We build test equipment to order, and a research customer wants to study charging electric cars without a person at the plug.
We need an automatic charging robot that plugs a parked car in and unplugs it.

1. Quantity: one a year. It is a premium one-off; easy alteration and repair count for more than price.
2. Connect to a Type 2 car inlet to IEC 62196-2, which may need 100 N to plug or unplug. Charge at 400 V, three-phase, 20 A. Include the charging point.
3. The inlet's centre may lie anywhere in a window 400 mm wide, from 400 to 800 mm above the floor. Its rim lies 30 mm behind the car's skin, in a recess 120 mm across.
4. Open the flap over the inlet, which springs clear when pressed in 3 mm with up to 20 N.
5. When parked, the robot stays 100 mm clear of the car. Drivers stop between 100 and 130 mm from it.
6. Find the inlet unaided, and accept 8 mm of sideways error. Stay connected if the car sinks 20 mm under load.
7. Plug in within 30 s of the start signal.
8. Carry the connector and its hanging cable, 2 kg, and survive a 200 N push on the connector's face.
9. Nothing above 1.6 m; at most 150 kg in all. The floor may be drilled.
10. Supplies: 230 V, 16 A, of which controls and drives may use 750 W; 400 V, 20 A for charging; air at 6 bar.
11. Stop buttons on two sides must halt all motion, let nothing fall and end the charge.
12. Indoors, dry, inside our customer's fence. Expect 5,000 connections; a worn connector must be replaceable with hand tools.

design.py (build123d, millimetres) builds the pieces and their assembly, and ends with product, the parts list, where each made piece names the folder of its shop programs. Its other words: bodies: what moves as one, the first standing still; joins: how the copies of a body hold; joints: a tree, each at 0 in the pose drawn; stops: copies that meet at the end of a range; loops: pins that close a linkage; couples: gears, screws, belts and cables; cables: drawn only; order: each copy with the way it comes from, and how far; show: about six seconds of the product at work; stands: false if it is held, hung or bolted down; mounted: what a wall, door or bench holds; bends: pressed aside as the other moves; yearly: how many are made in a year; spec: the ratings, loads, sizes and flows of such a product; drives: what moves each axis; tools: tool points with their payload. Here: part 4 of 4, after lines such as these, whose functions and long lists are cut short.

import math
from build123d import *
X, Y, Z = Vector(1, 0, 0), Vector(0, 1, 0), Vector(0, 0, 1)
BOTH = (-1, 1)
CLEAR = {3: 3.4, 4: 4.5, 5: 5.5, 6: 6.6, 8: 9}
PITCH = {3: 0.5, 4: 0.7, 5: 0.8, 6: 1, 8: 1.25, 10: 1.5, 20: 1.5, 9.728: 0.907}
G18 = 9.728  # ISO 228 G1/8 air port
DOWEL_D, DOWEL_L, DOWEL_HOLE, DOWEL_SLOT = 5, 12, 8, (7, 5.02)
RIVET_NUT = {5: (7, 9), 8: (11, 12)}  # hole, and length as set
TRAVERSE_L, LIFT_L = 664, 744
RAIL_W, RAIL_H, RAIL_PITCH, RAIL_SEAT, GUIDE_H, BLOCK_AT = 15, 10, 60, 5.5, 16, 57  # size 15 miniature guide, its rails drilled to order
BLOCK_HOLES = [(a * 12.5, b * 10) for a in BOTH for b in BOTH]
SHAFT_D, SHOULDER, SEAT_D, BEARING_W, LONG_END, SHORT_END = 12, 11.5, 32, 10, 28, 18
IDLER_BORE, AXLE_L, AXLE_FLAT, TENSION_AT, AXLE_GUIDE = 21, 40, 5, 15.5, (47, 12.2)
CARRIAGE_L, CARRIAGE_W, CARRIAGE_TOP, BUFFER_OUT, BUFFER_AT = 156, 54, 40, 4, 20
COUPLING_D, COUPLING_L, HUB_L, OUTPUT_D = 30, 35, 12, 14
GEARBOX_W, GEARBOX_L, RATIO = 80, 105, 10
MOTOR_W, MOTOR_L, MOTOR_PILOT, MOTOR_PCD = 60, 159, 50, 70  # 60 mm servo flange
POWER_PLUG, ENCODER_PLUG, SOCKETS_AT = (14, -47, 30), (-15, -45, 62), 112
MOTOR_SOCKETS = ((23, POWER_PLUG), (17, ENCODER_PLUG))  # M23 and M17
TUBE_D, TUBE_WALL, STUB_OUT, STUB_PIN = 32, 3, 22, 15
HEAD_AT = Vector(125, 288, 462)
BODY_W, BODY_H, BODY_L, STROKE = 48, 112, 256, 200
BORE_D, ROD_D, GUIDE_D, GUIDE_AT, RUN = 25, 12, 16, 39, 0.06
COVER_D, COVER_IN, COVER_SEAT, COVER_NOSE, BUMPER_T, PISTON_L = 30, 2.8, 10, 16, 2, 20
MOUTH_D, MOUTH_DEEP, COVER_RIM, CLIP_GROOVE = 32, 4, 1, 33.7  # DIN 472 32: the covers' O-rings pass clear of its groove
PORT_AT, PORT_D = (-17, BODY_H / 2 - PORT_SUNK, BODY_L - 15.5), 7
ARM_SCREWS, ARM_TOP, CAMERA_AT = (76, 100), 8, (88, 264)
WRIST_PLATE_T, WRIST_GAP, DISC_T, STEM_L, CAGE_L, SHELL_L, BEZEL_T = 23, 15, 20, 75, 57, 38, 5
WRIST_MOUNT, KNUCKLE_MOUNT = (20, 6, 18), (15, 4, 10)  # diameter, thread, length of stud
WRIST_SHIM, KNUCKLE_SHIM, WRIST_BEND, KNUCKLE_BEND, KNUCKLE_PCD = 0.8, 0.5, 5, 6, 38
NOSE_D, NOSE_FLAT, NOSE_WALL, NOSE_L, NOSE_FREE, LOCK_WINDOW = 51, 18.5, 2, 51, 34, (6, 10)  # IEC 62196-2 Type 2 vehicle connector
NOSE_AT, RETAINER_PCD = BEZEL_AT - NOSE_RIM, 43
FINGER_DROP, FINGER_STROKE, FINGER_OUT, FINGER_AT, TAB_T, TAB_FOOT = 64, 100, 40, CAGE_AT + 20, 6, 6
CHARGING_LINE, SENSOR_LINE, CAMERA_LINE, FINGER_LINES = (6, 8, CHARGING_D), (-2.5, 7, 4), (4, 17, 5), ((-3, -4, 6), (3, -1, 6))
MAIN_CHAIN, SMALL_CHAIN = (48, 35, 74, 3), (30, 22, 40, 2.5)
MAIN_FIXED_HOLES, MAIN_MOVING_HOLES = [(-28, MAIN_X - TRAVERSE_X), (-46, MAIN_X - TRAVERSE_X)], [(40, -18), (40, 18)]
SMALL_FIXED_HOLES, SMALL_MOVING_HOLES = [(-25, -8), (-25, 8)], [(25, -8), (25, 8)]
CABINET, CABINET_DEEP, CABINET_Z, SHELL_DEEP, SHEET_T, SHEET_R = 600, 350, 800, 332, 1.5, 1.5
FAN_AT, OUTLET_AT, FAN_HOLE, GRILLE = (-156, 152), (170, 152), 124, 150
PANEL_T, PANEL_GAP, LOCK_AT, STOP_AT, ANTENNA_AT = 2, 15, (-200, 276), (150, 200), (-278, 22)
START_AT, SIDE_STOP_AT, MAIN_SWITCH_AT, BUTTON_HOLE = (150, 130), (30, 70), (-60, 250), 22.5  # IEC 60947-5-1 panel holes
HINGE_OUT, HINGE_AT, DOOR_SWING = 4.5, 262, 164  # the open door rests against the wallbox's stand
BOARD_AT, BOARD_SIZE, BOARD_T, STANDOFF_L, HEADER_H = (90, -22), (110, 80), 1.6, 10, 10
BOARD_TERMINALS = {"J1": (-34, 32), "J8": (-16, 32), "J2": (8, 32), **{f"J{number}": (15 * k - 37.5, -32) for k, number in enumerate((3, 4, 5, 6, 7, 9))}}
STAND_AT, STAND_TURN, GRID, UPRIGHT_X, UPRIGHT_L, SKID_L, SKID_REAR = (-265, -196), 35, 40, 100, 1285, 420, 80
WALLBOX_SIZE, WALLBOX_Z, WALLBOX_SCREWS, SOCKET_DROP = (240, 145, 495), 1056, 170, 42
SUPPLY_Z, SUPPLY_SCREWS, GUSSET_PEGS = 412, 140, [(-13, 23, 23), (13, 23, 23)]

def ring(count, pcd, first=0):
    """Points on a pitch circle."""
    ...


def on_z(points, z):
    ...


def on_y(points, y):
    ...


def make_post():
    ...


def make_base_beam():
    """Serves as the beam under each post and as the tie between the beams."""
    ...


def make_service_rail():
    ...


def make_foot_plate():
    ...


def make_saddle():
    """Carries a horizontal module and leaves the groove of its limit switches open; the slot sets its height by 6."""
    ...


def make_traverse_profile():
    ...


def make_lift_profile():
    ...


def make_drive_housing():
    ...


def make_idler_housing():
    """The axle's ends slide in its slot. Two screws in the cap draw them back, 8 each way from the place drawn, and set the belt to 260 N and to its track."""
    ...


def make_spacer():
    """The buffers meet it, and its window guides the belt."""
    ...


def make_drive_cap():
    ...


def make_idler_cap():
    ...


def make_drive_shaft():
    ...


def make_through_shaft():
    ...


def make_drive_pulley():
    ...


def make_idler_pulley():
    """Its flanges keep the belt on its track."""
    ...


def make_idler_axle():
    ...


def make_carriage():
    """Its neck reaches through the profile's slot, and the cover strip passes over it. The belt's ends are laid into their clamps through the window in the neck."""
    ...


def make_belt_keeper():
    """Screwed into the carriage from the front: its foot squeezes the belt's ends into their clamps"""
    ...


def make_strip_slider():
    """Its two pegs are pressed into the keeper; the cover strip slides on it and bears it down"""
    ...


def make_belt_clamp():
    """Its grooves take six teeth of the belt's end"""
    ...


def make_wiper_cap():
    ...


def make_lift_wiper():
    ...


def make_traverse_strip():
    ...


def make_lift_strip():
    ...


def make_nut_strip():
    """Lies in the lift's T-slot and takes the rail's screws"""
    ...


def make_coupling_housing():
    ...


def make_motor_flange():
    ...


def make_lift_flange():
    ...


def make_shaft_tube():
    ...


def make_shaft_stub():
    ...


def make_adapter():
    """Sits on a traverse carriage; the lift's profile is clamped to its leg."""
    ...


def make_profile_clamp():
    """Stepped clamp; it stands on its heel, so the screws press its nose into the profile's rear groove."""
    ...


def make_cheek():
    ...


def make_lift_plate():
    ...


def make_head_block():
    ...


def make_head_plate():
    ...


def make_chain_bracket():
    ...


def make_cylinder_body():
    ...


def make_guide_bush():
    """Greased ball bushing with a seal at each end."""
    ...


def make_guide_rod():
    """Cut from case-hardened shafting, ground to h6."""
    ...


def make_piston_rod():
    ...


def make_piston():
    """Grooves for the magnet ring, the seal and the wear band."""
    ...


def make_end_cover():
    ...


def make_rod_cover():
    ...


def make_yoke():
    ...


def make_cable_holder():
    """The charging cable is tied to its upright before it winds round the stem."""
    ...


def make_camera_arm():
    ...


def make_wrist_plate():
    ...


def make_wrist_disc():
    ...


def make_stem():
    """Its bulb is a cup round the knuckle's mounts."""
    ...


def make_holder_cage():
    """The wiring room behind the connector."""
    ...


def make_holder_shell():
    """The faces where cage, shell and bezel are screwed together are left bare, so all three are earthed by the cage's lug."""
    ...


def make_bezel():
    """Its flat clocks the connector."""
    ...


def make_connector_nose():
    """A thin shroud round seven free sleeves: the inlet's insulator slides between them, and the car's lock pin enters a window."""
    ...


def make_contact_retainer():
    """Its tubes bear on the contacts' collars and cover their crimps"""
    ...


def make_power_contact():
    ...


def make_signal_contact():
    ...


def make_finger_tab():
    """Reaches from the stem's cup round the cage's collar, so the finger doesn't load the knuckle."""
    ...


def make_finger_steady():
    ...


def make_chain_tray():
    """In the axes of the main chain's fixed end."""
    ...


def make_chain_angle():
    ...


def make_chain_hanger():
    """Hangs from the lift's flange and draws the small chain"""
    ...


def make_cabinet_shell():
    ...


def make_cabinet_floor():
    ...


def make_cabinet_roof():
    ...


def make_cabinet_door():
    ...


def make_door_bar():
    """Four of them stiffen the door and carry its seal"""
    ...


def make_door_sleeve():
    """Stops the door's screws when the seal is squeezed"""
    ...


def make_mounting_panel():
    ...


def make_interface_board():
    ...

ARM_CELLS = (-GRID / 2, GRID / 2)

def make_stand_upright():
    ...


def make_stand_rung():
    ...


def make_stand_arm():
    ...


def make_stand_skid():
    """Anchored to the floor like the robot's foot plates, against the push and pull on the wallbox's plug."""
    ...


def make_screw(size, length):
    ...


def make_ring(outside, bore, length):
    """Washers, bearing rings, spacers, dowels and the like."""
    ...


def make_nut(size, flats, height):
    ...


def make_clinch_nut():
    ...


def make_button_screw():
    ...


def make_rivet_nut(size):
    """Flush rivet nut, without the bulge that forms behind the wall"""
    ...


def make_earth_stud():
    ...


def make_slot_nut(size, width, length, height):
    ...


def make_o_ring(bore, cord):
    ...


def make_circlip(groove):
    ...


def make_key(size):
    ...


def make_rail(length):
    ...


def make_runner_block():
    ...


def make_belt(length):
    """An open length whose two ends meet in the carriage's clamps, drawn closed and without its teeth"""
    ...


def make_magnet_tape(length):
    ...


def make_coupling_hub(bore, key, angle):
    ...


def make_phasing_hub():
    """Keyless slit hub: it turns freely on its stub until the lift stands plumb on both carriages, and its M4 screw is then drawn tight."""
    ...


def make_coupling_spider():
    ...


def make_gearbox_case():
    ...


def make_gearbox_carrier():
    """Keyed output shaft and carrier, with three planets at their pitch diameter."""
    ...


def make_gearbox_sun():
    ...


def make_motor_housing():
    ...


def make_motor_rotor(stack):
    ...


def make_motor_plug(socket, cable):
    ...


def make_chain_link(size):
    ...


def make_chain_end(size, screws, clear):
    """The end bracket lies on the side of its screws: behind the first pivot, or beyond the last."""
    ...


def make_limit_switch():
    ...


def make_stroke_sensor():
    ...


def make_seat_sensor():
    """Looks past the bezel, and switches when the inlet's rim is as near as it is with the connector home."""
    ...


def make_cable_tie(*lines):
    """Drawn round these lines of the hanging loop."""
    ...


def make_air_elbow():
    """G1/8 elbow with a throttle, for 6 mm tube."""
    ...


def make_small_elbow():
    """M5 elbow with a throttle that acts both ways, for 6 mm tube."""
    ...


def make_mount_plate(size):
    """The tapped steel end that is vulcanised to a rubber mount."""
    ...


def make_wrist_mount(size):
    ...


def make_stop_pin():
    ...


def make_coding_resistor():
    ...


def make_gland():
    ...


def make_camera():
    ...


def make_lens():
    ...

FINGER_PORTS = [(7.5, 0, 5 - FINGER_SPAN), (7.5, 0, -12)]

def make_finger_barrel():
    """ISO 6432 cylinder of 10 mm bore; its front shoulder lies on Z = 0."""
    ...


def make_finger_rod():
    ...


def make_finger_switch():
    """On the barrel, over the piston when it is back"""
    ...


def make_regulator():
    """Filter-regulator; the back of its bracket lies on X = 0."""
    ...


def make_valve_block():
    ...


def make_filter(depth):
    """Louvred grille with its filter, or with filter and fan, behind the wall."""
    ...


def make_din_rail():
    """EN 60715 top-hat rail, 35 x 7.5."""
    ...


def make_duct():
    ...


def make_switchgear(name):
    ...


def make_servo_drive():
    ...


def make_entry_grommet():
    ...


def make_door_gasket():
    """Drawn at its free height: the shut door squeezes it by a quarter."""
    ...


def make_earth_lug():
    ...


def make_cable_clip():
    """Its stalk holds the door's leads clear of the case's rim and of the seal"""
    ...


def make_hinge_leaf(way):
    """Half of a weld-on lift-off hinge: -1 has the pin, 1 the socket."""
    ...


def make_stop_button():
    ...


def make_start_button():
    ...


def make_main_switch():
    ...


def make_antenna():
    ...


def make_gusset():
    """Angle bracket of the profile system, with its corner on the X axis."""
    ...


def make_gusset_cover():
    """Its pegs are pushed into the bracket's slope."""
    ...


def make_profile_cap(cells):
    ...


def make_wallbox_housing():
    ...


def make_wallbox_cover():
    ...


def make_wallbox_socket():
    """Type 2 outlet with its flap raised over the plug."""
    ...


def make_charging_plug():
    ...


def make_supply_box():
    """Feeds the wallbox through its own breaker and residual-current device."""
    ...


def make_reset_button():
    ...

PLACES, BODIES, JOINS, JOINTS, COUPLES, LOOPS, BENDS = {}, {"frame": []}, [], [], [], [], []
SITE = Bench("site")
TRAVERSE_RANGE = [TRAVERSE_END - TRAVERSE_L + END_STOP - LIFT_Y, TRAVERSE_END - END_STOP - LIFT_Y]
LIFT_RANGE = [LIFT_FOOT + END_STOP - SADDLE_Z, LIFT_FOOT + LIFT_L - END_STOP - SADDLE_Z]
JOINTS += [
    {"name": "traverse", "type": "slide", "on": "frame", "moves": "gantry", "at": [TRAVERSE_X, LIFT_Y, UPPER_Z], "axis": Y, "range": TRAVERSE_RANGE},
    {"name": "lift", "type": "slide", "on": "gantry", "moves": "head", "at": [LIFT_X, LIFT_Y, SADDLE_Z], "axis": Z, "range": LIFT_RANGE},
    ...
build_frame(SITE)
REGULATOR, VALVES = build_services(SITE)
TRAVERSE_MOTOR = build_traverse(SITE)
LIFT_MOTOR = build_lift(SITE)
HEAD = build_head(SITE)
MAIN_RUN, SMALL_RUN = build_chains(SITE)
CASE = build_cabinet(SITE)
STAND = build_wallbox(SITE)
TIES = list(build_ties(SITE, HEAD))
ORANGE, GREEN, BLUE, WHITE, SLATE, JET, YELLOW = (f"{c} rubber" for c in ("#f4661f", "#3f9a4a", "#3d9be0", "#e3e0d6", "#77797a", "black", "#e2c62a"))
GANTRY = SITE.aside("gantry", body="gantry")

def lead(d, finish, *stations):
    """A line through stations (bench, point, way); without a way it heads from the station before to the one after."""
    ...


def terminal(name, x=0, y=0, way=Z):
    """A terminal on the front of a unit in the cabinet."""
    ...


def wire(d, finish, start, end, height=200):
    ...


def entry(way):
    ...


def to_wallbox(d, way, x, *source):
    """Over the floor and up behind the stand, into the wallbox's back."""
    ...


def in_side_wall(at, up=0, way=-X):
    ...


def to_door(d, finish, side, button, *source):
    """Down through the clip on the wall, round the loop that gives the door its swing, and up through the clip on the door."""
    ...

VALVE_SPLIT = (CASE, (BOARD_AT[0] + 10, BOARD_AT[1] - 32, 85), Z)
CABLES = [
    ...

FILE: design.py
    to_wallbox(4, 7, -50, "Safety relay", 15, -10),
    to_wallbox(5, 8, -58, "Network switch", 8, -35),
    wire(4, "red rubber", ("Terminal row", 45, 8), ("board", *BOARD_TERMINALS["J1"]), 90),
    wire(5, SLATE, ("Controller", 25, -25), ("board", *BOARD_TERMINALS["J2"]), 110),
    wire(3, BLUE, ("Safety relay", 10, 0), ("board", *BOARD_TERMINALS["J8"]), 140),
    wire(3, JET, ("board", *BOARD_TERMINALS["J3"]), ("drive 2", 8, -55), 185),
    *[lead(2, SLATE, terminal("board", *BOARD_TERMINALS[f"J{k}"]), VALVE_SPLIT) for k in (4, 5, 6, 7, 9)],
    lead(5, SLATE, VALVE_SPLIT, *entry(11), (SITE, (-150, 300, 410)), (VALVES, (32, 10, 25), -X)),
    to_door(4, YELLOW, 2, STOP_AT, "Safety relay", 0, -20),
    lead(4, YELLOW, terminal("Safety relay", -15, -25), (CASE, (-150, -150, 215)), (CASE, (-235, -40, 190)), in_side_wall(SIDE_STOP_AT)),
    to_door(3, BLUE, -2, START_AT, "Safety relay", 15, -22),
    lead(3, "red rubber", terminal("Terminal row", 65, 8), (CASE, (CABINET / 2 - 60, FAN_AT[0] - 56, FAN_AT[1] - 56), X)),
    lead(3, JET, terminal("Radio link", 0, -25), (CASE, (60, 255, 170)), (CASE, (-220, 255, 90)), (CASE, (ANTENNA_AT[0], CABINET / 2 - 12, ANTENNA_AT[1]), Y)),
]


def copies(name, shape):
    return [place * shape for place in PLACES[name]]


if __name__ == "__main__":
    assembly = Compound(children=[
        *copies("Foot plate", make_foot_plate()),  # Foot plate
        *copies("Base beam", make_base_beam()),  # Base beam
        *copies("Post", make_post()),  # Post
        *copies("Service rail", make_service_rail()),  # Service rail
        *copies("Chain angle", make_chain_angle()),  # Chain angle
        *copies("Saddle", make_saddle()),  # Saddle
        *copies("Traverse profile", make_traverse_profile()),  # Traverse profile
        *copies("Lift profile", make_lift_profile()),  # Lift profile
        *copies("Drive housing", make_drive_housing()),  # Drive housing
        *copies("Idler housing", make_idler_housing()),  # Idler housing
        *copies("Spacer", make_spacer()),  # Spacer
        *copies("Drive cap", make_drive_cap()),  # Drive cap
        *copies("Idler cap", make_idler_cap()),  # Idler cap
        *copies("Drive pulley", make_drive_pulley()),  # Drive pulley
        *copies("Drive shaft", make_drive_shaft()),  # Drive shaft
        *copies("Through shaft", make_through_shaft()),  # Through shaft
        *copies("Idler pulley", make_idler_pulley()),  # Idler pulley
        *copies("Idler axle", make_idler_axle()),  # Idler axle
        *copies("Carriage", make_carriage()),  # Carriage
        *copies("Belt clamp", make_belt_clamp()),  # Belt clamp
        *copies("Belt keeper", make_belt_keeper()),  # Belt keeper
        *copies("Strip slider", make_strip_slider()),  # Strip slider
        *copies("Wiper cap", make_wiper_cap()),  # Wiper cap
        *copies("Lift wiper", make_lift_wiper()),  # Lift wiper
        *copies("Traverse strip", make_traverse_strip()),  # Traverse strip
        *copies("Lift strip", make_lift_strip()),  # Lift strip
        *copies("Nut strip", make_nut_strip()),  # Nut strip
        *copies("Coupling housing", make_coupling_housing()),  # Coupling housing
        *copies("Motor flange", make_motor_flange()),  # Motor flange
        *copies("Lift flange", make_lift_flange()),  # Lift flange
        *copies("Shaft tube", make_shaft_tube()),  # Shaft tube
        *copies("Shaft stub", make_shaft_stub()),  # Shaft stub
        *copies("Adapter", make_adapter()),  # Adapter
        *copies("Profile clamp", make_profile_clamp()),  # Profile clamp
        *copies("Cheek", make_cheek()),  # Cheek
        *copies("Lift plate", make_lift_plate()),  # Lift plate
        *copies("Head block", make_head_block()),  # Head block
        *copies("Head plate", make_head_plate()),  # Head plate
        *copies("Chain bracket", make_chain_bracket()),  # Chain bracket
        *copies("Cylinder body", make_cylinder_body()),  # Cylinder body
        *copies("Guide bush", make_guide_bush()),  # Guide bush
        *copies("Guide rod", make_guide_rod()),  # Guide rod
        *copies("Piston rod", make_piston_rod()),  # Piston rod
        *copies("Piston", make_piston()),  # Piston
        *copies("End cover", make_end_cover()),  # End cover
        *copies("Rod cover", make_rod_cover()),  # Rod cover
        *copies("Yoke", make_yoke()),  # Yoke
        *copies("Cable holder", make_cable_holder()),  # Cable holder
        *copies("Camera arm", make_camera_arm()),  # Camera arm
        *copies("Wrist plate", make_wrist_plate()),  # Wrist plate
        *copies("Wrist disc", make_wrist_disc()),  # Wrist disc
        *copies("Stem", make_stem()),  # Stem
        *copies("Holder cage", make_holder_cage()),  # Holder cage
        *copies("Holder shell", make_holder_shell()),  # Holder shell
        *copies("Bezel", make_bezel()),  # Bezel
        *copies("Connector nose", make_connector_nose()),  # Connector nose
        *copies("Contact retainer", make_contact_retainer()),  # Contact retainer
        *copies("Power contact", make_power_contact()),  # Power contact
        *copies("Signal contact", make_signal_contact()),  # Signal contact
        *copies("Finger tab", make_finger_tab()),  # Finger tab
        *copies("Finger steady", make_finger_steady()),  # Finger steady
        *copies("Chain tray", make_chain_tray()),  # Chain tray
        *copies("Chain hanger", make_chain_hanger()),  # Chain hanger
        *copies("Cabinet shell", make_cabinet_shell()),  # Cabinet shell
        *copies("Cabinet floor", make_cabinet_floor()),  # Cabinet floor
        *copies("Cabinet roof", make_cabinet_roof()),  # Cabinet roof
        *copies("Cabinet door", make_cabinet_door()),  # Cabinet door
        *copies("Door bar", make_door_bar()),  # Door bar
        *copies("Door sleeve", make_door_sleeve()),  # Door sleeve
        *copies("Mounting panel", make_mounting_panel()),  # Mounting panel
        *copies("Interface board", make_interface_board()),  # Interface board
        *copies("Stand upright", make_stand_upright()),  # Stand upright
        *copies("Stand rung", make_stand_rung()),  # Stand rung
        *copies("Stand arm", make_stand_arm()),  # Stand arm
        *copies("Stand skid", make_stand_skid()),  # Stand skid
        *copies("Washer", make_ring(16, 8.4, 1.6)),  # Washer
        *copies("Dowel", make_ring(DOWEL_D, 0, DOWEL_L)),  # Dowel
        *copies("Cross pin", make_ring(DOWEL_D + 0.08, 3, TUBE_D)),  # Cross pin
        *copies("Slot nut M5", make_slot_nut(5, 10, 12, 4)),  # Slot nut M5
        *copies("Slot nut M6", make_slot_nut(6, 13, 20, 5)),  # Slot nut M6
        *copies("Key 4", make_key(4)),  # Key 4
        *copies("Key 5", make_key(5)),  # Key 5
        *copies("Circlip 32", make_circlip(CLIP_GROOVE)),  # Circlip 32
        *copies("Drive bearing inner", make_ring(18.4, SHAFT_D, BEARING_W)),  # Drive bearing inner
        *copies("Drive bearing outer", make_ring(SEAT_D, 18.5, BEARING_W)),  # Drive bearing outer
        *copies("Idler bearing inner", make_ring(14.9, SHAFT_D, 5)),  # Idler bearing inner
        *copies("Idler bearing outer", make_ring(IDLER_BORE, 15, 5)),  # Idler bearing outer
        *copies("Traverse rail", make_rail(TRAVERSE_L)),  # Traverse rail
        *copies("Lift rail", make_rail(LIFT_L)),  # Lift rail
        *copies("Runner block", make_runner_block()),  # Runner block
        *copies("Traverse belt", make_belt(TRAVERSE_L)),  # Traverse belt
        *copies("Lift belt", make_belt(LIFT_L)),  # Lift belt
        *copies("Traverse magnet tape", make_magnet_tape(TRAVERSE_L)),  # Traverse magnet tape
        *copies("Lift magnet tape", make_magnet_tape(LIFT_L)),  # Lift magnet tape
        *copies("Buffer", make_ring(6, 0, 2 * BUFFER_OUT)),  # Buffer
        *copies("Magnet", make_ring(6, 0, 3)),  # Magnet
        *copies("Limit switch", make_limit_switch()),  # Limit switch
        *copies("Stroke sensor", make_stroke_sensor()),  # Stroke sensor
        *copies("Seat sensor", make_seat_sensor()),  # Seat sensor
        *copies("Coupling hub 12", make_coupling_hub(SHAFT_D, 4, 0)),  # Coupling hub 12
        *copies("Coupling hub 14", make_coupling_hub(OUTPUT_D, 5, 90)),  # Coupling hub 14
        *copies("Phasing hub", make_phasing_hub()),  # Phasing hub
        *copies("Coupling spider", make_coupling_spider()),  # Coupling spider
        *copies("Traverse gearbox", make_gearbox_case()),  # Traverse gearbox
        *copies("Lift gearbox", make_gearbox_case()),  # Lift gearbox
        *copies("Planet carrier", make_gearbox_carrier()),  # Planet carrier
        *copies("Sun gear", make_gearbox_sun()),  # Sun gear
        *copies("Traverse motor", make_motor_housing()),  # Traverse motor
        *copies("Traverse stator", make_ring(46, 30, 80)),  # Traverse stator
        *copies("Traverse rotor", make_motor_rotor(80)),  # Traverse rotor
        *copies("Traverse encoder", make_ring(46, 12.2, 20)),  # Traverse encoder
        *copies("Lift motor", make_motor_housing()),  # Lift motor
        *copies("Lift stator", make_ring(46, 30, 45)),  # Lift stator
        *copies("Lift rotor", make_motor_rotor(45)),  # Lift rotor
        *copies("Lift brake", make_ring(46, 12.2, 32)),  # Lift brake
        *copies("Lift encoder", make_ring(46, 12.2, 20)),  # Lift encoder
        *copies("Power plug", make_motor_plug(MOTOR_SOCKETS[0], 10)),  # Power plug
        *copies("Encoder plug", make_motor_plug(MOTOR_SOCKETS[1], 7)),  # Encoder plug
        *copies("Piston seal", make_o_ring(20, 2.5)),  # Piston seal
        *copies("Cover seal", make_o_ring(27, 1.5)),  # Cover seal
        *copies("Rod seal", make_o_ring(11.5, 1.5)),  # Rod seal
        *copies("Power seal", make_o_ring(6.5, 1.2)),  # Power seal
        *copies("Signal seal", make_o_ring(3.5, 1.2)),  # Signal seal
        *copies("Nose seal", make_o_ring(57, 1.5)),  # Nose seal
        *copies("Shell seal", make_o_ring(53, 1.5)),  # Shell seal
        *copies("Wear band", make_ring(BORE_D - 0.04, 22, 4)),  # Wear band
        *copies("Magnet band", make_ring(24, 19.05, 4)),  # Magnet band
        *copies("Bumper", make_ring(20, 13, BUMPER_T)),  # Bumper
        *copies("Air elbow", make_air_elbow()),  # Air elbow
        *copies("Wrist mount", make_wrist_mount(WRIST_MOUNT)),  # Wrist mount
        *copies("Mount plate", make_mount_plate(WRIST_MOUNT)),  # Mount plate
        *copies("Mount shim", make_ring(18, 6.4, WRIST_SHIM)),  # Mount shim
        *copies("Knuckle mount", make_wrist_mount(KNUCKLE_MOUNT)),  # Knuckle mount
        *copies("Knuckle plate", make_mount_plate(KNUCKLE_MOUNT)),  # Knuckle plate
        *copies("Knuckle shim", make_ring(14, 4.3, KNUCKLE_SHIM)),  # Knuckle shim
        *copies("Sealing washer", make_ring(8, 4.1, 1)),  # Sealing washer
        *copies("Stop pin", make_stop_pin()),  # Stop pin
        *copies("Button screw", make_button_screw()),  # Button screw
        *copies("Rivet nut M8", make_rivet_nut(8)),  # Rivet nut M8
        *copies("Rivet nut M5", make_rivet_nut(5)),  # Rivet nut M5
        *copies("Earth stud", make_earth_stud()),  # Earth stud
        *copies("Finger nut", make_nut(12, 18, 6)),  # Finger nut
        *copies("Small elbow", make_small_elbow()),  # Small elbow
        *copies("Coding resistor", make_coding_resistor()),  # Coding resistor
        *copies("Gland", make_gland()),  # Gland
        *copies("Finger barrel", make_finger_barrel()),  # Finger barrel
        *copies("Finger rod", make_finger_rod()),  # Finger rod
        *copies("Finger switch", make_finger_switch()),  # Finger switch
        *copies("Loop tie", make_cable_tie(CHARGING_LINE, SENSOR_LINE, CAMERA_LINE, *FINGER_LINES)),  # Loop tie
        *copies("Ram tie", make_cable_tie(CHARGING_LINE, SENSOR_LINE, FINGER_LINES[1])),  # Ram tie
        *copies("Wrist tie", make_cable_tie(CHARGING_LINE, SENSOR_LINE)),  # Wrist tie
        *copies("Camera", make_camera()),  # Camera
        *copies("Lens", make_lens()),  # Lens
        *copies("Filter regulator", make_regulator()),  # Filter regulator
        *copies("Valve block", make_valve_block()),  # Valve block
        *copies("Main fixed end", make_chain_end(MAIN_CHAIN, MAIN_FIXED_HOLES, CLEAR[5])),  # Main fixed end
        *copies("Main moving end", make_chain_end(MAIN_CHAIN, MAIN_MOVING_HOLES, CLEAR[5])),  # Main moving end
        *copies("Main link", make_chain_link(MAIN_CHAIN)),  # Main link
        *copies("Small fixed end", make_chain_end(SMALL_CHAIN, SMALL_FIXED_HOLES, CLEAR[4])),  # Small fixed end
        *copies("Small moving end", make_chain_end(SMALL_CHAIN, SMALL_MOVING_HOLES, CLEAR[4])),  # Small moving end
        *copies("Small link", make_chain_link(SMALL_CHAIN)),  # Small link
        *copies("Hinge pin leaf", make_hinge_leaf(-1)),  # Hinge pin leaf
        *copies("Hinge socket leaf", make_hinge_leaf(1)),  # Hinge socket leaf
        *copies("Clinch nut", make_clinch_nut()),  # Clinch nut
        *copies("Standoff", make_ring(4.2, 3, STANDOFF_L)),  # Standoff
        *copies("Panel spacer", make_ring(16, 8.4, PANEL_GAP)),  # Panel spacer
        *copies("DIN rail", make_din_rail()),  # DIN rail
        *copies("Wiring duct", make_duct()),  # Wiring duct
        *copies("Servo drive", make_servo_drive()),  # Servo drive
        *copies("Power supply", make_switchgear("Power supply")),  # Power supply
        *copies("Controller", make_switchgear("Controller")),  # Controller
        *copies("Vision computer", make_switchgear("Vision computer")),  # Vision computer
        *copies("Network switch", make_switchgear("Network switch")),  # Network switch
        *copies("Radio link", make_switchgear("Radio link")),  # Radio link
        *copies("Breaker", make_switchgear("Breaker")),  # Breaker
        *copies("Contactor", make_switchgear("Contactor")),  # Contactor
        *copies("Safety relay", make_switchgear("Safety relay")),  # Safety relay
        *copies("Terminal row", make_switchgear("Terminal row")),  # Terminal row
        *copies("Filter fan", make_filter(60)),  # Filter fan
        *copies("Outlet filter", make_filter(16)),  # Outlet filter
        *copies("Entry grommet", make_entry_grommet()),  # Entry grommet
        *copies("Antenna", make_antenna()),  # Antenna
        *copies("Antenna nut", make_nut(10, 16, 5)),  # Antenna nut
        *copies("Door gasket", make_door_gasket()),  # Door gasket
        *copies("Cable clip", make_cable_clip()),  # Cable clip
        *copies("Earth nut", make_nut(5, 8, 4.7)),  # Earth nut
        *copies("Earth lug", make_earth_lug()),  # Earth lug
        *copies("Toothed washer", make_ring(10, 5.3, 0.6)),  # Toothed washer
        *copies("Stop button", make_stop_button()),  # Stop button
        *copies("Stop button nut", make_nut(22, 28, 6)),  # Stop button nut
        *copies("Start button", make_start_button()),  # Start button
        *copies("Main switch", make_main_switch()),  # Main switch
        *copies("Gusset", make_gusset()),  # Gusset
        *copies("Gusset cover", make_gusset_cover()),  # Gusset cover
        *copies("Arm cap", make_profile_cap(ARM_CELLS)),  # Arm cap
        *copies("Upright cap", make_profile_cap((0,))),  # Upright cap
        *copies("Wallbox housing", make_wallbox_housing()),  # Wallbox housing
        *copies("Wallbox cover", make_wallbox_cover()),  # Wallbox cover
        *copies("Wallbox socket", make_wallbox_socket()),  # Wallbox socket
        *copies("Charging plug", make_charging_plug()),  # Charging plug
        *copies("Supply box", make_supply_box()),  # Supply box
        *copies("Reset button", make_reset_button()),  # Reset button
        *copies("Screw M3x8", make_screw(3, 8)),  # Screw M3x8
        *copies("Screw M3x10", make_screw(3, 10)),  # Screw M3x10
        *copies("Screw M3x12", make_screw(3, 12)),  # Screw M3x12
        *copies("Screw M3x16", make_screw(3, 16)),  # Screw M3x16
        *copies("Screw M3x20", make_screw(3, 20)),  # Screw M3x20
        *copies("Screw M3x50", make_screw(3, 50)),  # Screw M3x50
        *copies("Screw M4x8", make_screw(4, 8)),  # Screw M4x8
        *copies("Screw M4x12", make_screw(4, 12)),  # Screw M4x12
        *copies("Screw M4x16", make_screw(4, 16)),  # Screw M4x16
        *copies("Screw M4x25", make_screw(4, 25)),  # Screw M4x25
        *copies("Screw M4x40", make_screw(4, 40)),  # Screw M4x40
        *copies("Screw M4x45", make_screw(4, 45)),  # Screw M4x45
        *copies("Screw M4x70", make_screw(4, 70)),  # Screw M4x70
        *copies("Screw M4x80", make_screw(4, 80)),  # Screw M4x80
        *copies("Screw M5x10", make_screw(5, 10)),  # Screw M5x10
        *copies("Screw M5x12", make_screw(5, 12)),  # Screw M5x12
        *copies("Screw M5x16", make_screw(5, 16)),  # Screw M5x16
        *copies("Screw M5x20", make_screw(5, 20)),  # Screw M5x20
        *copies("Screw M5x40", make_screw(5, 40)),  # Screw M5x40
        *copies("Screw M6x16", make_screw(6, 16)),  # Screw M6x16
        *copies("Screw M6x20", make_screw(6, 20)),  # Screw M6x20
        *copies("Screw M6x40", make_screw(6, 40)),  # Screw M6x40
        *copies("Screw M6x50", make_screw(6, 50)),  # Screw M6x50
        *copies("Screw M6x60", make_screw(6, 60)),  # Screw M6x60
        *copies("Screw M8x12", make_screw(8, 12)),  # Screw M8x12
        *copies("Screw M8x20", make_screw(8, 20)),  # Screw M8x20
        *copies("Screw M8x30", make_screw(8, 30)),  # Screw M8x30
        *copies("Screw M8x45", make_screw(8, 45)),  # Screw M8x45
        *copies("Screw M8x55", make_screw(8, 55)),  # Screw M8x55
    ])


def made(folder, material, finish, **more):
    return {"folder": folder, "material": material, "finish": finish, **more}


def bought(name, *facts, **more):
    return {"bought": name, **dict(zip(("material", "finish", "grams"), facts)), **more}


def female(d, points, way, length, pitch=None):
    return [{"male": False, "d": d, "pitch": pitch or PITCH[d], "from": p, "to": Vector(p) + way * length} for p in points]


def male(d, point, way, length, pitch=None):
    return [{**thread, "male": True} for thread in female(d, [point], way, length, pitch)]


def box_threads(span):
    return female(6, [(a * UPRIGHT_X, 0, b * span) for a in BOTH for b in BOTH], -Y, 16)


CURLS = {"main": {**dict.fromkeys(range(1, 7), 0), **dict(enumerate((-3, 0, 2, 2, 2, 2, 4, 6, 8, 11), 12))},
         "small": {**dict(enumerate((0, 0, -6, -13, -13, -13), 1)), **dict.fromkeys(range(17, 21), 0)}}


def move(seconds, **axes):
    """A step of the working cycle."""
    values = {name.replace("_", " "): value for name, value in axes.items()}
    if "traverse" in axes:
        values.update({f"{kind} link {k}": bend * axes["traverse"] / INLET_SIDE for kind, curl in CURLS.items() for k, bend in curl.items()})
    return {"move": values, "seconds": seconds}


# The car: where its inlet lies from the parked connector, the stroke that seats the connector, the inlet's rim behind the skin, and the push that opens the flap
INLET_SIDE, INLET_UP, PLUG_HOME, INLET_SUNK, FLAP_PUSH = -250, 230, 180, 30, 6
FLAP_OUT = PLUG_HOME + NOSE_AT + NOSE_L - NOSE_FREE - INLET_SUNK + FLAP_PUSH - FINGER_AT - FINGER_OUT - FINGER_STROKE  # the ram is held here, with the nose 16 off the skin
AL6061, AL6063, S235, DC01 = "aluminium 6061-T6", "aluminium 6063-T6", "mild steel S235", "steel DC01"
ALU, BLACK, DARK, GREY, LIGHT = "aluminium", "#17181a paint", "#34373a paint", "#6f777b paint", "#d2d3d4 paint"
MOTOR_GREY, CHAIN_GREY = "#77838a paint", "#4a4a47 plastic"
MOTOR_THREADS = female(5, on_z(ring(4, MOTOR_PCD, 45), GEARBOX_L), -Z, 14)
PLUG_THREADS = [thread for d, (x, y, _) in MOTOR_SOCKETS for thread in female(d, [(x, y, SOCKETS_AT)], Z, 10, 1)]
GUIDE = "miniature linear guide, size 15, rail with runner blocks"
COUPLING = "jaw coupling 30 x 35 with clamp hubs, 12.5 N m"  # a keyless hub holds 11 N m on 14; the lower belt takes 5.7 at most
GEARBOX = "planetary gearbox 10:1, 80 square, with clamp hub"
TRAVERSE_SERVO = "servo motor 230 V 400 W, 1.3 N m, 3000 rpm, multi-turn absolute encoder"
LIFT_SERVO = "servo motor 230 V 200 W, 0.64 N m, 3000 rpm, multi-turn absolute encoder, 24 V spring brake 1.3 N m"
FINGER = "round air cylinder ISO 6432, bore 10, stroke 100, double-acting, with rubber tip and 24 V proximity sensor"
MOUNT, SMALL_MOUNT = "rubber mount 20 x 15, M6 stud and M6 thread, 55 Shore A", "rubber mount 15 x 15, M4 stud and M4 thread, 55 Shore A"
BIG_CHAIN, LITTLE_CHAIN = "energy chain, 74 wide, pitch 48, with end brackets and strain relief", "energy chain, 40 wide, pitch 30, with end brackets and strain relief"
WALLBOX = "wallbox 400 V 20 A with Type 2 socket, enable input and Ethernet"
SUPPLY = "supply box 400 V 20 A with breaker, residual-current device and lit button"

product = {
    "name": "Automatic EV charging robot",
    "yearly": 1,  # a research prototype
    "pieces": {
        "Foot plate": made("foot_plate", S235, DARK),
        "Base beam": made("base_beam", S235, DARK),
        "Post": made("post", S235, GREY),
        "Service rail": made("service_rail", S235, DARK),
        "Chain angle": made("chain_angle", S235, DARK),
        "Saddle": made("saddle", AL6061, "#777b80 paint"),
        "Traverse profile": made("traverse_profile", AL6063, ALU),
        "Lift profile": made("lift_profile", AL6063, ALU),
        "Drive housing": made("drive_housing", AL6061, ALU),
        "Idler housing": made("idler_housing", AL6061, ALU),
        "Spacer": made("spacer", AL6061, BLACK),
        "Drive cap": made("drive_cap", AL6061, BLACK),
        "Idler cap": made("idler_cap", AL6061, BLACK),
        "Drive shaft": made("drive_shaft", "steel C45", "steel"),
        "Through shaft": made("through_shaft", "steel C45", "steel"),
        "Idler axle": made("idler_axle", "steel C45", "steel"),
        "Carriage": made("carriage", AL6061, ALU),
        "Belt clamp": made("belt_clamp", AL6061, ALU),
        "Belt keeper": made("belt_keeper", AL6061, ALU),
        "Strip slider": made("strip_slider", "acetal (POM)", "black plastic"),
        "Wiper cap": made("wiper_cap", "acetal (POM)", "black plastic"),
        "Lift wiper": made("lift_wiper", "acetal (POM)", "black plastic"),
        "Traverse strip": made("traverse_strip", "stainless spring steel 301", "blackened steel", flexible=True),
        "Lift strip": made("lift_strip", "stainless spring steel 301", "blackened steel", flexible=True),
        "Nut strip": made("nut_strip", S235, "zinc steel"),
        "Coupling housing": made("coupling_housing", AL6061, ALU),
        "Motor flange": made("motor_flange", AL6061, ALU),
        "Lift flange": made("lift_flange", AL6061, BLACK),
        "Shaft tube": made("shaft_tube", AL6061, ALU),
        "Shaft stub": made("shaft_stub", "stainless steel 303", "stainless steel"),
        "Adapter": made("adapter", AL6061, ALU),
        "Profile clamp": made("profile_clamp", AL6061, ALU),
        "Cheek": made("cheek", AL6061, ALU),
        "Lift plate": made("lift_plate", AL6061, ALU),
        "Head block": made("head_block", AL6061, ALU),
        "Head plate": made("head_plate", AL6061, ALU),
        "Chain bracket": made("chain_bracket", AL6061, ALU),
        "Cylinder body": made("cylinder_body", AL6061, ALU),
        "Guide rod": made("guide_rod", "hardened shaft steel", "steel"),
        "Piston rod": made("piston_rod", "steel C45", "chrome", threads=male(6, (0, 0, -2), -Z, 10)),
        "Piston": made("piston", AL6061, ALU, threads=female(6, [(0, 0, PISTON_L)], -Z, 14)),
        "End cover": made("end_cover", AL6061, ALU),
        "Rod cover": made("rod_cover", "phosphor bronze", "bronze"),
        "Yoke": made("yoke", AL6061, ALU),
        "Cable holder": made("cable_holder", AL6061, ALU),
        "Camera arm": made("camera_arm", AL6061, ALU),
        "Wrist plate": made("wrist_plate", AL6061, BLACK),
        "Wrist disc": made("wrist_disc", AL6061, ALU),
        "Stem": made("stem", AL6061, BLACK),
        "Holder cage": made("holder_cage", AL6061, ALU),
        "Holder shell": made("holder_shell", AL6061, ALU),
        "Bezel": made("bezel", AL6061, ALU),
        "Finger tab": made("finger_tab", AL6061, ALU),
        "Finger steady": made("finger_steady", AL6061, ALU),
        "Chain tray": made("chain_tray", DC01, BLACK),
        "Chain hanger": made("chain_hanger", S235, BLACK),
        "Cabinet shell": made("cabinet_shell", DC01, LIGHT),
        "Cabinet floor": made("cabinet_floor", DC01, LIGHT),
        "Cabinet roof": made("cabinet_roof", DC01, LIGHT),
        "Cabinet door": made("cabinet_door", DC01, LIGHT),
        "Door bar": made("door_bar", S235, LIGHT),
        "Door sleeve": made("door_sleeve", S235, LIGHT),
        "Mounting panel": made("mounting_panel", "galvanised steel DX51D", "zinc steel"),
        "Interface board": made("interface_board", "FR4", "green plastic"),
        "Stand upright": made("stand_upright", AL6063, ALU),
        "Stand rung": made("stand_rung", AL6063, ALU),
        "Stand arm": made("stand_arm", AL6063, ALU),
        "Stand skid": made("stand_skid", AL6063, ALU),
        "Washer": bought("ISO7089 M8"),
        "Dowel": bought("ISO2338 5x12"),
        "Cross pin": bought("slotted spring pin ISO 8752 5 x 32", "spring steel", "blackened steel", 3),
        "Slot nut M5": bought("T-slot nut M5, 10 x 4", "steel", "zinc steel", 3, threads=female(5, [(0, 0, 0)], -Z, 4)),
        "Slot nut M6": bought("T-slot nut M6, slot 8", "steel", "zinc steel", 9, threads=female(6, [(0, 0, 0)], -Z, 5)),
        "Key 4": bought("parallel key DIN 6885 A 4 x 4 x 10", "steel", "steel", 1),
        "Key 5": bought("parallel key DIN 6885 A 5 x 5 x 10", "steel", "steel", 2),
        "Circlip 32": bought("circlip DIN 472 32 x 1.2", "spring steel", "blackened steel", 2, flexible=True),
        "Drive bearing inner": bought("BEARING 6201"),
        "Drive bearing outer": bought("BEARING 6201"),
        "Idler bearing inner": bought("BEARING 6801"),
        "Idler bearing outer": bought("BEARING 6801"),
        "Traverse rail": bought(GUIDE, "steel", "steel", 700),
        "Lift rail": bought(GUIDE, "steel", "steel", 785),
        "Runner block": bought(GUIDE, "steel", "steel", 60, threads=female(3, on_y(BLOCK_HOLES, GUIDE_H), -Y, 5)),
        "Traverse belt": bought("toothed belt AT5, 16 wide, polyurethane with steel cords, 313 teeth", "TPU", "black rubber", 85),
        "Lift belt": bought("toothed belt AT5, 16 wide, polyurethane with steel cords, 345 teeth", "TPU", "black rubber", 93),
        "Drive pulley": bought("toothed pulley AT5, 18 teeth, 18 wide, bore 16 H7 with keyway", "steel", "steel", 46),
        "Idler pulley": bought("flanged toothed idler AT5, 18 teeth, 20 wide, bored for two 6801 bearings", "steel", "steel", 34),
        "Traverse magnet tape": bought("self-adhesive magnet tape 2.5 x 0.7, 664 long", "rubber NBR", "black rubber", 4),
        "Lift magnet tape": bought("self-adhesive magnet tape 2.5 x 0.7, 744 long", "rubber NBR", "black rubber", 4.5),
        "Buffer": bought("rubber buffer 6 x 8", "rubber NBR", "black rubber", 0.3),
        "Magnet": bought("MAGNET 6x3"),
        "Limit switch": bought("magneto-inductive slot sensor 24 V 10 mA, PNP, with clamp screw", "PA6", "black plastic", 0.6),
        "Stroke sensor": bought("magnetic position sensor for a cylinder's slot, range 220, 24 V 25 mA, 0 to 10 V, with clamp screws", "PA6", "black plastic", 9),
        "Seat sensor": bought("miniature diffuse light sensor with set distance, 24 V 15 mA, PNP", "ABS", "black plastic", 3),
        "Loop tie": bought("cable tie 3.6 x 140", "PA6", "black plastic", 0.5),
        "Ram tie": bought("cable tie 3.6 x 100", "PA6", "black plastic", 0.3),
        "Wrist tie": bought("cable tie 3.6 x 80", "PA6", "black plastic", 0.3),
        "Coupling hub 12": bought(COUPLING, "aluminium", ALU, 24),
        "Coupling hub 14": bought(COUPLING, "aluminium", ALU, 22),
        "Phasing hub": bought(COUPLING, "aluminium", ALU, 22),
        "Coupling spider": bought(COUPLING, "TPU", "#2aa7a0 plastic", 4),
        "Traverse gearbox": bought(GEARBOX, "aluminium", MOTOR_GREY, 1500, threads=MOTOR_THREADS),
        "Lift gearbox": bought(GEARBOX, "aluminium", BLACK, 1500, threads=MOTOR_THREADS),
        "Planet carrier": bought(GEARBOX, "steel", "steel", 450),
        "Sun gear": bought(GEARBOX, "steel", "steel", 180),
        "Traverse motor": bought(TRAVERSE_SERVO, "aluminium", MOTOR_GREY, 700, threads=PLUG_THREADS),
        "Traverse stator": bought(TRAVERSE_SERVO, "steel", "copper", 500),
        "Traverse rotor": bought(TRAVERSE_SERVO, "steel", "steel", 450),
        "Traverse encoder": bought(TRAVERSE_SERVO, "PA6", "black plastic", 50),
        "Lift motor": bought(LIFT_SERVO, "aluminium", BLACK, 700, threads=PLUG_THREADS),
        "Lift stator": bought(LIFT_SERVO, "steel", "copper", 280),
        "Lift rotor": bought(LIFT_SERVO, "steel", "steel", 320),
        "Lift brake": bought(LIFT_SERVO, "steel", "steel", 300),
        "Lift encoder": bought(LIFT_SERVO, "PA6", "black plastic", 50),
        "Power plug": bought("keyed M23 power plug 630 V 20 A with screw collar", "zinc", "blackened steel", 110, threads=male(23, (0, 0, SOCKETS_AT), Z, 8, 1)),
        "Encoder plug": bought("keyed M17 signal plug with screw collar", "zinc", "nickel", 50, threads=male(17, (0, 0, SOCKETS_AT), Z, 8, 1)),
        "Piston seal": bought("ORING 20x2.5"),
        "Cover seal": bought("ORING 27x1.5"),
        "Rod seal": bought("ORING 11.5x1.5"),
        "Power seal": bought("ORING 6.5x1.2"),
        "Signal seal": bought("ORING 3.5x1.2"),
        "Nose seal": bought("ORING 57x1.5"),
        "Shell seal": bought("ORING 53x1.5"),
        "Sealing washer": bought("bonded sealing washer M4", "steel", "zinc steel", 0.3),
        "Connector nose": bought("insert of a Type 2 vehicle connector, IEC 62196-2, 480 V 32 A", "PA6-GF30 V0", "black plastic", 75, threads=female(3, on_z(ring(3, RETAINER_PCD, 30), 0), Z, 11)),
        "Contact retainer": bought("contact retainer of the Type 2 insert", "PA6-GF30 V0", "black plastic", 17),
        "Power contact": bought("Type 2 crimp socket 6 mm, 32 A, for 2.5 mm2, silvered", "phosphor bronze", "silver", 11),
        "Signal contact": bought("Type 2 crimp socket 3 mm, 2 A, for 0.5 mm2, silvered", "phosphor bronze", "silver", 6),

        "Guide bush": bought("linear ball bushing KH 1630 PP, 16 x 24 x 30, sealed, 890 N", "steel", "steel", 28),
        "Wear band": bought("split PTFE guide band 4 x 1.5", "PTFE", "#d8cf9f plastic", 1, flexible=True),
        "Magnet band": bought("rubber-bonded NdFeB magnet band 4 x 2.5, 0.5 T, poles on its two edges", "rubber NBR", "black rubber", 3),
        "Bumper": bought("polyurethane bumper washer 20 x 13 x 2", "TPU", "#d8cf9f plastic", 0.5),
        "Air elbow": bought("swivel elbow G1/8 for 6 mm tube, with exhaust throttle, 10 bar", "brass", "nickel", 22, threads=male(G18, (0, 0, 0), -Z, 6)),
        "Wrist mount": bought(MOUNT, "rubber NR", "black rubber", 10, threads=male(6, (0, 0, 0), -Z, WRIST_MOUNT[2])),
        "Mount plate": bought(MOUNT, "steel", "zinc steel", 6, threads=female(6, [(0, 0, WRIST_GAP)], -Z, 6)),
        "Mount shim": bought("shim washer 6.4 x 18 x 0.8", "steel", "steel", 1.4),
        "Knuckle mount": bought(SMALL_MOUNT, "rubber NR", "black rubber", 5, threads=male(4, (0, 0, 0), -Z, KNUCKLE_MOUNT[2])),
        "Knuckle plate": bought(SMALL_MOUNT, "steel", "zinc steel", 3.5, threads=female(4, [(0, 0, WRIST_GAP)], -Z, 6)),
        "Knuckle shim": bought("shim washer 4.3 x 14 x 0.5", "steel", "steel", 0.5),
        "Stop pin": bought("ISO2338 16x100"),
        "Button screw": bought("ISO7380 M8x20"),
        "Rivet nut M8": bought("knurled rivet nut M8, flush", "steel", "zinc steel", 5, threads=female(8, [(0, 0, 0)], Z, RIVET_NUT[8][1])),
        "Rivet nut M5": bought("knurled rivet nut M5, flush", "steel", "zinc steel", 1.5, threads=female(5, [(0, 0, 0)], Z, RIVET_NUT[5][1])),
        "Earth stud": bought("STUD M5x12"),
        "Finger nut": bought("ISO4035 M12x1.25"),
        "Small elbow": bought("swivel elbow M5 for 6 mm tube, with two-way throttle, 10 bar", "brass", "nickel", 9, threads=male(5, (0, 0, 0), -Z, 3)),
        "Coding resistor": bought("resistor 680 ohms 0.5 W in a sleeve", "PVC", "black plastic", 0.15),
        "Gland": bought("cable gland M20 x 1.5 with strain relief", "PA6", "grey plastic", 9, threads=male(20, (0, 0, 0), -Z, 6)),
        "Finger barrel": bought(FINGER, "stainless steel", "stainless steel", 55, threads=male(12, (0, 0, 0), Z, 12, 1.25) + female(5, FINGER_PORTS, -X, 4)),
        "Finger rod": bought(FINGER, "stainless steel", "stainless steel", 25),
        "Finger switch": bought(FINGER, "PA6", "black plastic", 2),
        "Camera": bought("industrial camera, C-mount, powered over Ethernet, 3 W", "aluminium", "#55585c paint", 260,
                         threads=female(3, [(x - CAMERA_AT[0], 0, 0) for x in ARM_SCREWS], Y, 8) + female(25.4, [(-8, 30, 24)], -Z, 6, 0.794)),
        "Lens": bought("C-mount lens 8 mm", "aluminium", BLACK, 90, threads=male(25.4, (0, 0, 0), -Z, 4, 0.794)),
        "Filter regulator": bought("filter regulator G1/8, 40 micron, set to 4 bar", "aluminium", "#b9bfbd paint", 260),
        "Valve block": bought("manifold of four 3/2 solenoid valves, a twin throttle and a normally open twin 2/2 valve, 24 V 1.5 W each", "aluminium", "#3a3d40 paint", 520),
        "Main fixed end": bought(BIG_CHAIN, "PA6-GF30", CHAIN_GREY, 30),
        "Main moving end": bought(BIG_CHAIN, "PA6-GF30", CHAIN_GREY, 30),
        "Main link": bought(BIG_CHAIN, "PA6-GF30", CHAIN_GREY, 36),
        "Small fixed end": bought(LITTLE_CHAIN, "PA6-GF30", "black plastic", 9),
        "Small moving end": bought(LITTLE_CHAIN, "PA6-GF30", "black plastic", 9),
        "Small link": bought(LITTLE_CHAIN, "PA6-GF30", "black plastic", 11),
        "Hinge pin leaf": bought("weld-on lift-off hinge 8 x 44", "mild steel S235", LIGHT, 16),
        "Hinge socket leaf": bought("weld-on lift-off hinge 8 x 44", "mild steel S235", LIGHT, 14),
        "Clinch nut": bought("CLINCH M4"),
        "Standoff": bought("STANDOFF M3x10"),
        "Panel spacer": bought("steel spacer 16 x 8.4 x 15", "steel", "zinc steel", 17),
        "DIN rail": bought("top-hat rail EN 60715 35 x 7.5, 460 long", "steel", "zinc steel", 160),
        "Wiring duct": bought("slotted wiring duct 30 x 50, 460 long", "PVC", "grey plastic", 120),
        "Servo drive": bought("servo drive 230 V 400 W, 2.8 A, 8.5 A peak, with safe torque off", "PC-ABS V0", "#3a3d40 plastic", 1100),
        "Power supply": bought("power supply 230 V to 24 V 5 A, with rail clip", "PC-ABS V0", "#2f7fb8 plastic", 600),
        "Controller": bought("logic controller 24 V 8 W, with rail clip", "PC-ABS V0", "#4b5560 plastic", 420),
        "Vision computer": bought("fanless computer 24 V 20 W, with rail clip", "PC-ABS V0", "#2b2d30 plastic", 900),
        "Network switch": bought("Ethernet switch with power feed, 24 V 8 W, with rail clip", "PC-ABS V0", "#4b5560 plastic", 250),
        "Radio link": bought("wireless client 24 V 4 W, with rail clip", "PC-ABS V0", "#4b5560 plastic", 220),
        "Breaker": bought("two-pole circuit breaker 230 V 16 A, with rail clip", "PC-ABS V0", "white plastic", 230),
        "Contactor": bought("contactor 230 V 18 A, coil 24 V, with mirror contact and rail clip", "PC-ABS V0", "grey plastic", 350),
        "Safety relay": bought("two-channel safety relay 24 V with manual reset, five safety contacts and a signal contact, with rail clip", "PC-ABS V0", "yellow plastic", 220),
        "Terminal row": bought("terminal blocks 500 V 24 A with earth terminals, with rail clip", "PC-ABS V0", "grey plastic", 300),
        "Filter fan": bought("clip-in filter fan 24 V 5 W, 55 m3/h", "ABS V0", "#e6e4dc plastic", 600),
        "Outlet filter": bought("clip-in outlet filter", "ABS V0", "#e6e4dc plastic", 220),
        "Entry grommet": bought("cable entry grommet with strain relief, 13 ways", "rubber EPDM", "black rubber", 110),
        "Antenna": bought("puck antenna with M10 stud", "ABS", "black plastic", 45, threads=male(10, (0, 0, 0), -Z, 12)),
        "Antenna nut": bought("ISO4035 M10"),
        "Door gasket": bought("self-adhesive hollow door seal 8 x 6", "rubber EPDM", "black rubber", 70),
        "Cable clip": bought("self-adhesive stand-off cable clip, 25 high", "PA6", "white plastic", 2.5),
        "Earth nut": bought("ISO4032 M5"),
        "Earth lug": bought("ring terminal M5 for 2.5 mm2", "copper", "tin", 2),
        "Toothed washer": bought("toothed lock washer DIN 6798 A 5.3", "spring steel", "zinc steel", 0.3),
        "Stop button": bought("emergency stop button 22 mm, two break contacts 24 V 2 A", "PA6", "red plastic", 60, threads=male(22, (0, 0, 0), -Z, 12, 1)),
        "Stop button nut": bought("ring nut M22 x 1 for panel controls", "PA6", "black plastic", 3, threads=female(22, [(0, 0, 0)], Z, 6, 1)),
        "Start button": bought("flush push button 22 mm, one make contact 24 V 2 A", "PA6", "blue plastic", 30, threads=male(22, (0, 0, 0), -Z, 12, 1)),
        "Main switch": bought("lockable two-pole main switch 230 V 20 A for a 22 mm hole", "PA6", "red plastic", 80, threads=male(22, (0, 0, 0), -Z, 12, 1)),
        "Gusset": bought("angle bracket 40 x 40, slot 8", "zinc", BLACK, 90),
        "Gusset cover": bought("cover cap for angle bracket 40 x 40", "PA6", "black plastic", 9),
        "Arm cap": bought("profile end cap 40 x 80", "PA6", "black plastic", 12),
        "Upright cap": bought("profile end cap 40 x 40", "PA6", "black plastic", 6),
        "Wallbox housing": bought(WALLBOX, "PC V0", "#2c3d4c plastic", 3900, threads=box_threads(WALLBOX_SCREWS)),
        "Wallbox cover": bought(WALLBOX, "PC V0", "#b4b3b9 plastic", 600),
        "Wallbox socket": bought(WALLBOX, "PA6 V0", "black plastic", 300),
        "Charging plug": bought("Type 2 plug 400 V 20 A of the charging cable, locked in its socket", "PA6 V0", "#f4561e plastic", 350),
        "Supply box": bought(SUPPLY, "PC V0", "black plastic", 5500, threads=box_threads(SUPPLY_SCREWS)),
        "Reset button": bought(SUPPLY, "PC", "#ffa415 plastic", 20),
        **{name: bought(name.replace("Screw", "ISO4762"), finish="zinc steel") for name in PLACES if name.startswith("Screw")},
    },
    "bodies": BODIES,
    "joins": JOINS,
    "joints": JOINTS,
    "loops": LOOPS,
    "couples": COUPLES,
    "stops": [
        {"joint": "traverse", "at": TRAVERSE_RANGE[0], "between": ["Buffer-4", "Spacer-4"]},
        {"joint": "traverse", "at": TRAVERSE_RANGE[1], "between": ["Buffer-3", "Spacer-3"]},
        {"joint": "lift", "at": LIFT_RANGE[0], "between": ["Buffer-6", "Spacer-5"]},
        {"joint": "lift", "at": LIFT_RANGE[1], "between": ["Buffer-5", "Spacer-6"]},
        {"joint": "insert", "at": 0, "between": ["Piston-1", "Bumper-1"]},
        {"joint": "insert", "at": STROKE, "between": ["Piston-1", "Bumper-2"]},
        *[{"joint": "flap finger", "at": end, "between": ["Finger rod-1", "Finger barrel-1"]} for end in (0, FINGER_STROKE)],
        {"joint": "door", "at": DOOR_SWING, "between": ["Cabinet door-1", "Stand upright-1"]},
    ],
    "bends": BENDS,
    # At 90 mm a turn through 10:1 the servos give 860 N and 420 N; the drives limit their peaks to 400 N a belt on the traverse, to spare the motor's coupling, and to 500 N on the lift, which the nine teeth in mesh bear. The cords bear 1260 N.
    # The ram's speed is set by the manifold's throttles, ahead of the hold valve; those in its elbows stay wide open. So the ram stands within 2 when the hold valve shuts both its lines.
    "drives": [
        {"joint": "traverse", "by": ["Traverse stator-1", "Traverse rotor-1"], "rated": 800, "peak": 800, "speed": 250},
        {"joint": "lift", "by": ["Lift stator-1", "Lift rotor-1"], "rated": 400, "peak": 500, "speed": 200, "brake": True},
        {"joint": "insert", "by": ["Cylinder body-1", "Piston-1"], "rated": 150, "peak": 196, "speed": 50},
        {"joint": "flap finger", "by": ["Finger barrel-1", "Finger rod-1"], "rated": 25, "peak": 30, "speed": 100},
    ],
    "tools": [{"on": "Connector nose-1", "at": HEAD_AT + X * (NOSE_AT + NOSE_L), "payload_kg": 2}],
    # 230 V 16 A: mains lead, terminal row, main switch, breaker, then the 24 V supply and, through the contactor, both servo drives; earth to the lugs on panel, case and door, and to the frame by the panel's bolts.
    # 24 V 5 A: power supply to the terminal row, and on to controller, computer, switch, radio, safety relay, fan and interface board.
    # 400 V 20 A, three phases: supply box, wallbox, orange charging cable through the main chain and the coil, six contacts and the holder's earth lug. 680 ohms from the seventh, PP, to PE code it for 20 A.
    # Traverse motor (8.5 A peak) and encoder: servo drive 1, orange and green cables. Lift motor and encoder: servo drive 2, through the small chain.
    # Lift brake (0.3 A): interface board J3, by a pair in the lift's orange cable. Valves: interface board J4 to J7, and J9 for the hold valve, by the grey valve cable.
    # Traverse limit sensors: black lead along the upper module. Lift sensors: black lead in the small chain. Stroke sensor, finger switch and seat sensor: black lead in the main chain. All go to the controller.
    # Camera: white Ethernet cable in the main chain, fed by the switch.
    # Stop buttons on door and side, in series: two channels to the safety relay. It opens both drives' safe-torque-off inputs, the contactor, the wallbox's enable input and J8 of the board, so the brake closes and the air is dumped.
    # The start button resets it, through the contactor's mirror contact; its signal contact goes to the controller.
    # Wallbox: black enable and Ethernet leads. The controller starts the charge once the seat sensor is on, and withdraws only when the wallbox reports no current and the car, by radio, an open lock.
    "cables": CABLES,
    "order": SITE.steps,
    "show": [
        move(1.5, traverse=INLET_SIDE, lift=INLET_UP + FINGER_DROP),
        move(0.6, insert=FLAP_OUT),
        move(0.3, flap_finger=FINGER_STROKE),
        move(0.6, insert=0, flap_finger=0, traverse=INLET_SIDE, lift=INLET_UP),
        move(1.1, insert=PLUG_HOME),
        move(1.1, insert=0),
        move(1.2, traverse=0, lift=0),
    ],
    "stands": False,  # anchored to the floor, which has no covers; anchors and fence belong to the site
    "mounted": [f"Foot plate-{k}" for k in (1, 2, 3, 4)],
    "spec": {"grams": 125000,
             "volts": 230, "watts": 750,
             "flows": [  # from each elbow into its side of the cylinder; the bought valve block opens and shuts them
                 {"of": "air", "bar": 4, "in": HEAD.point(mouth), "out": HEAD.point(room), "open": {"insert": STROKE / 2}, "bore": 3}
                 for mouth, room in (((-8, 0, COVER_IN - 11), (0, 0, COVER_NOSE)), (Vector(PORT_AT) + (0, 11, -8), (0, 9, BODY_L - 40)))],
             "loads": [{"on": "Connector nose-1", "newtons": 200, "way": [-1, 0, 0]}, {"in": "Cylinder body-1", "bar": 6}]},
}
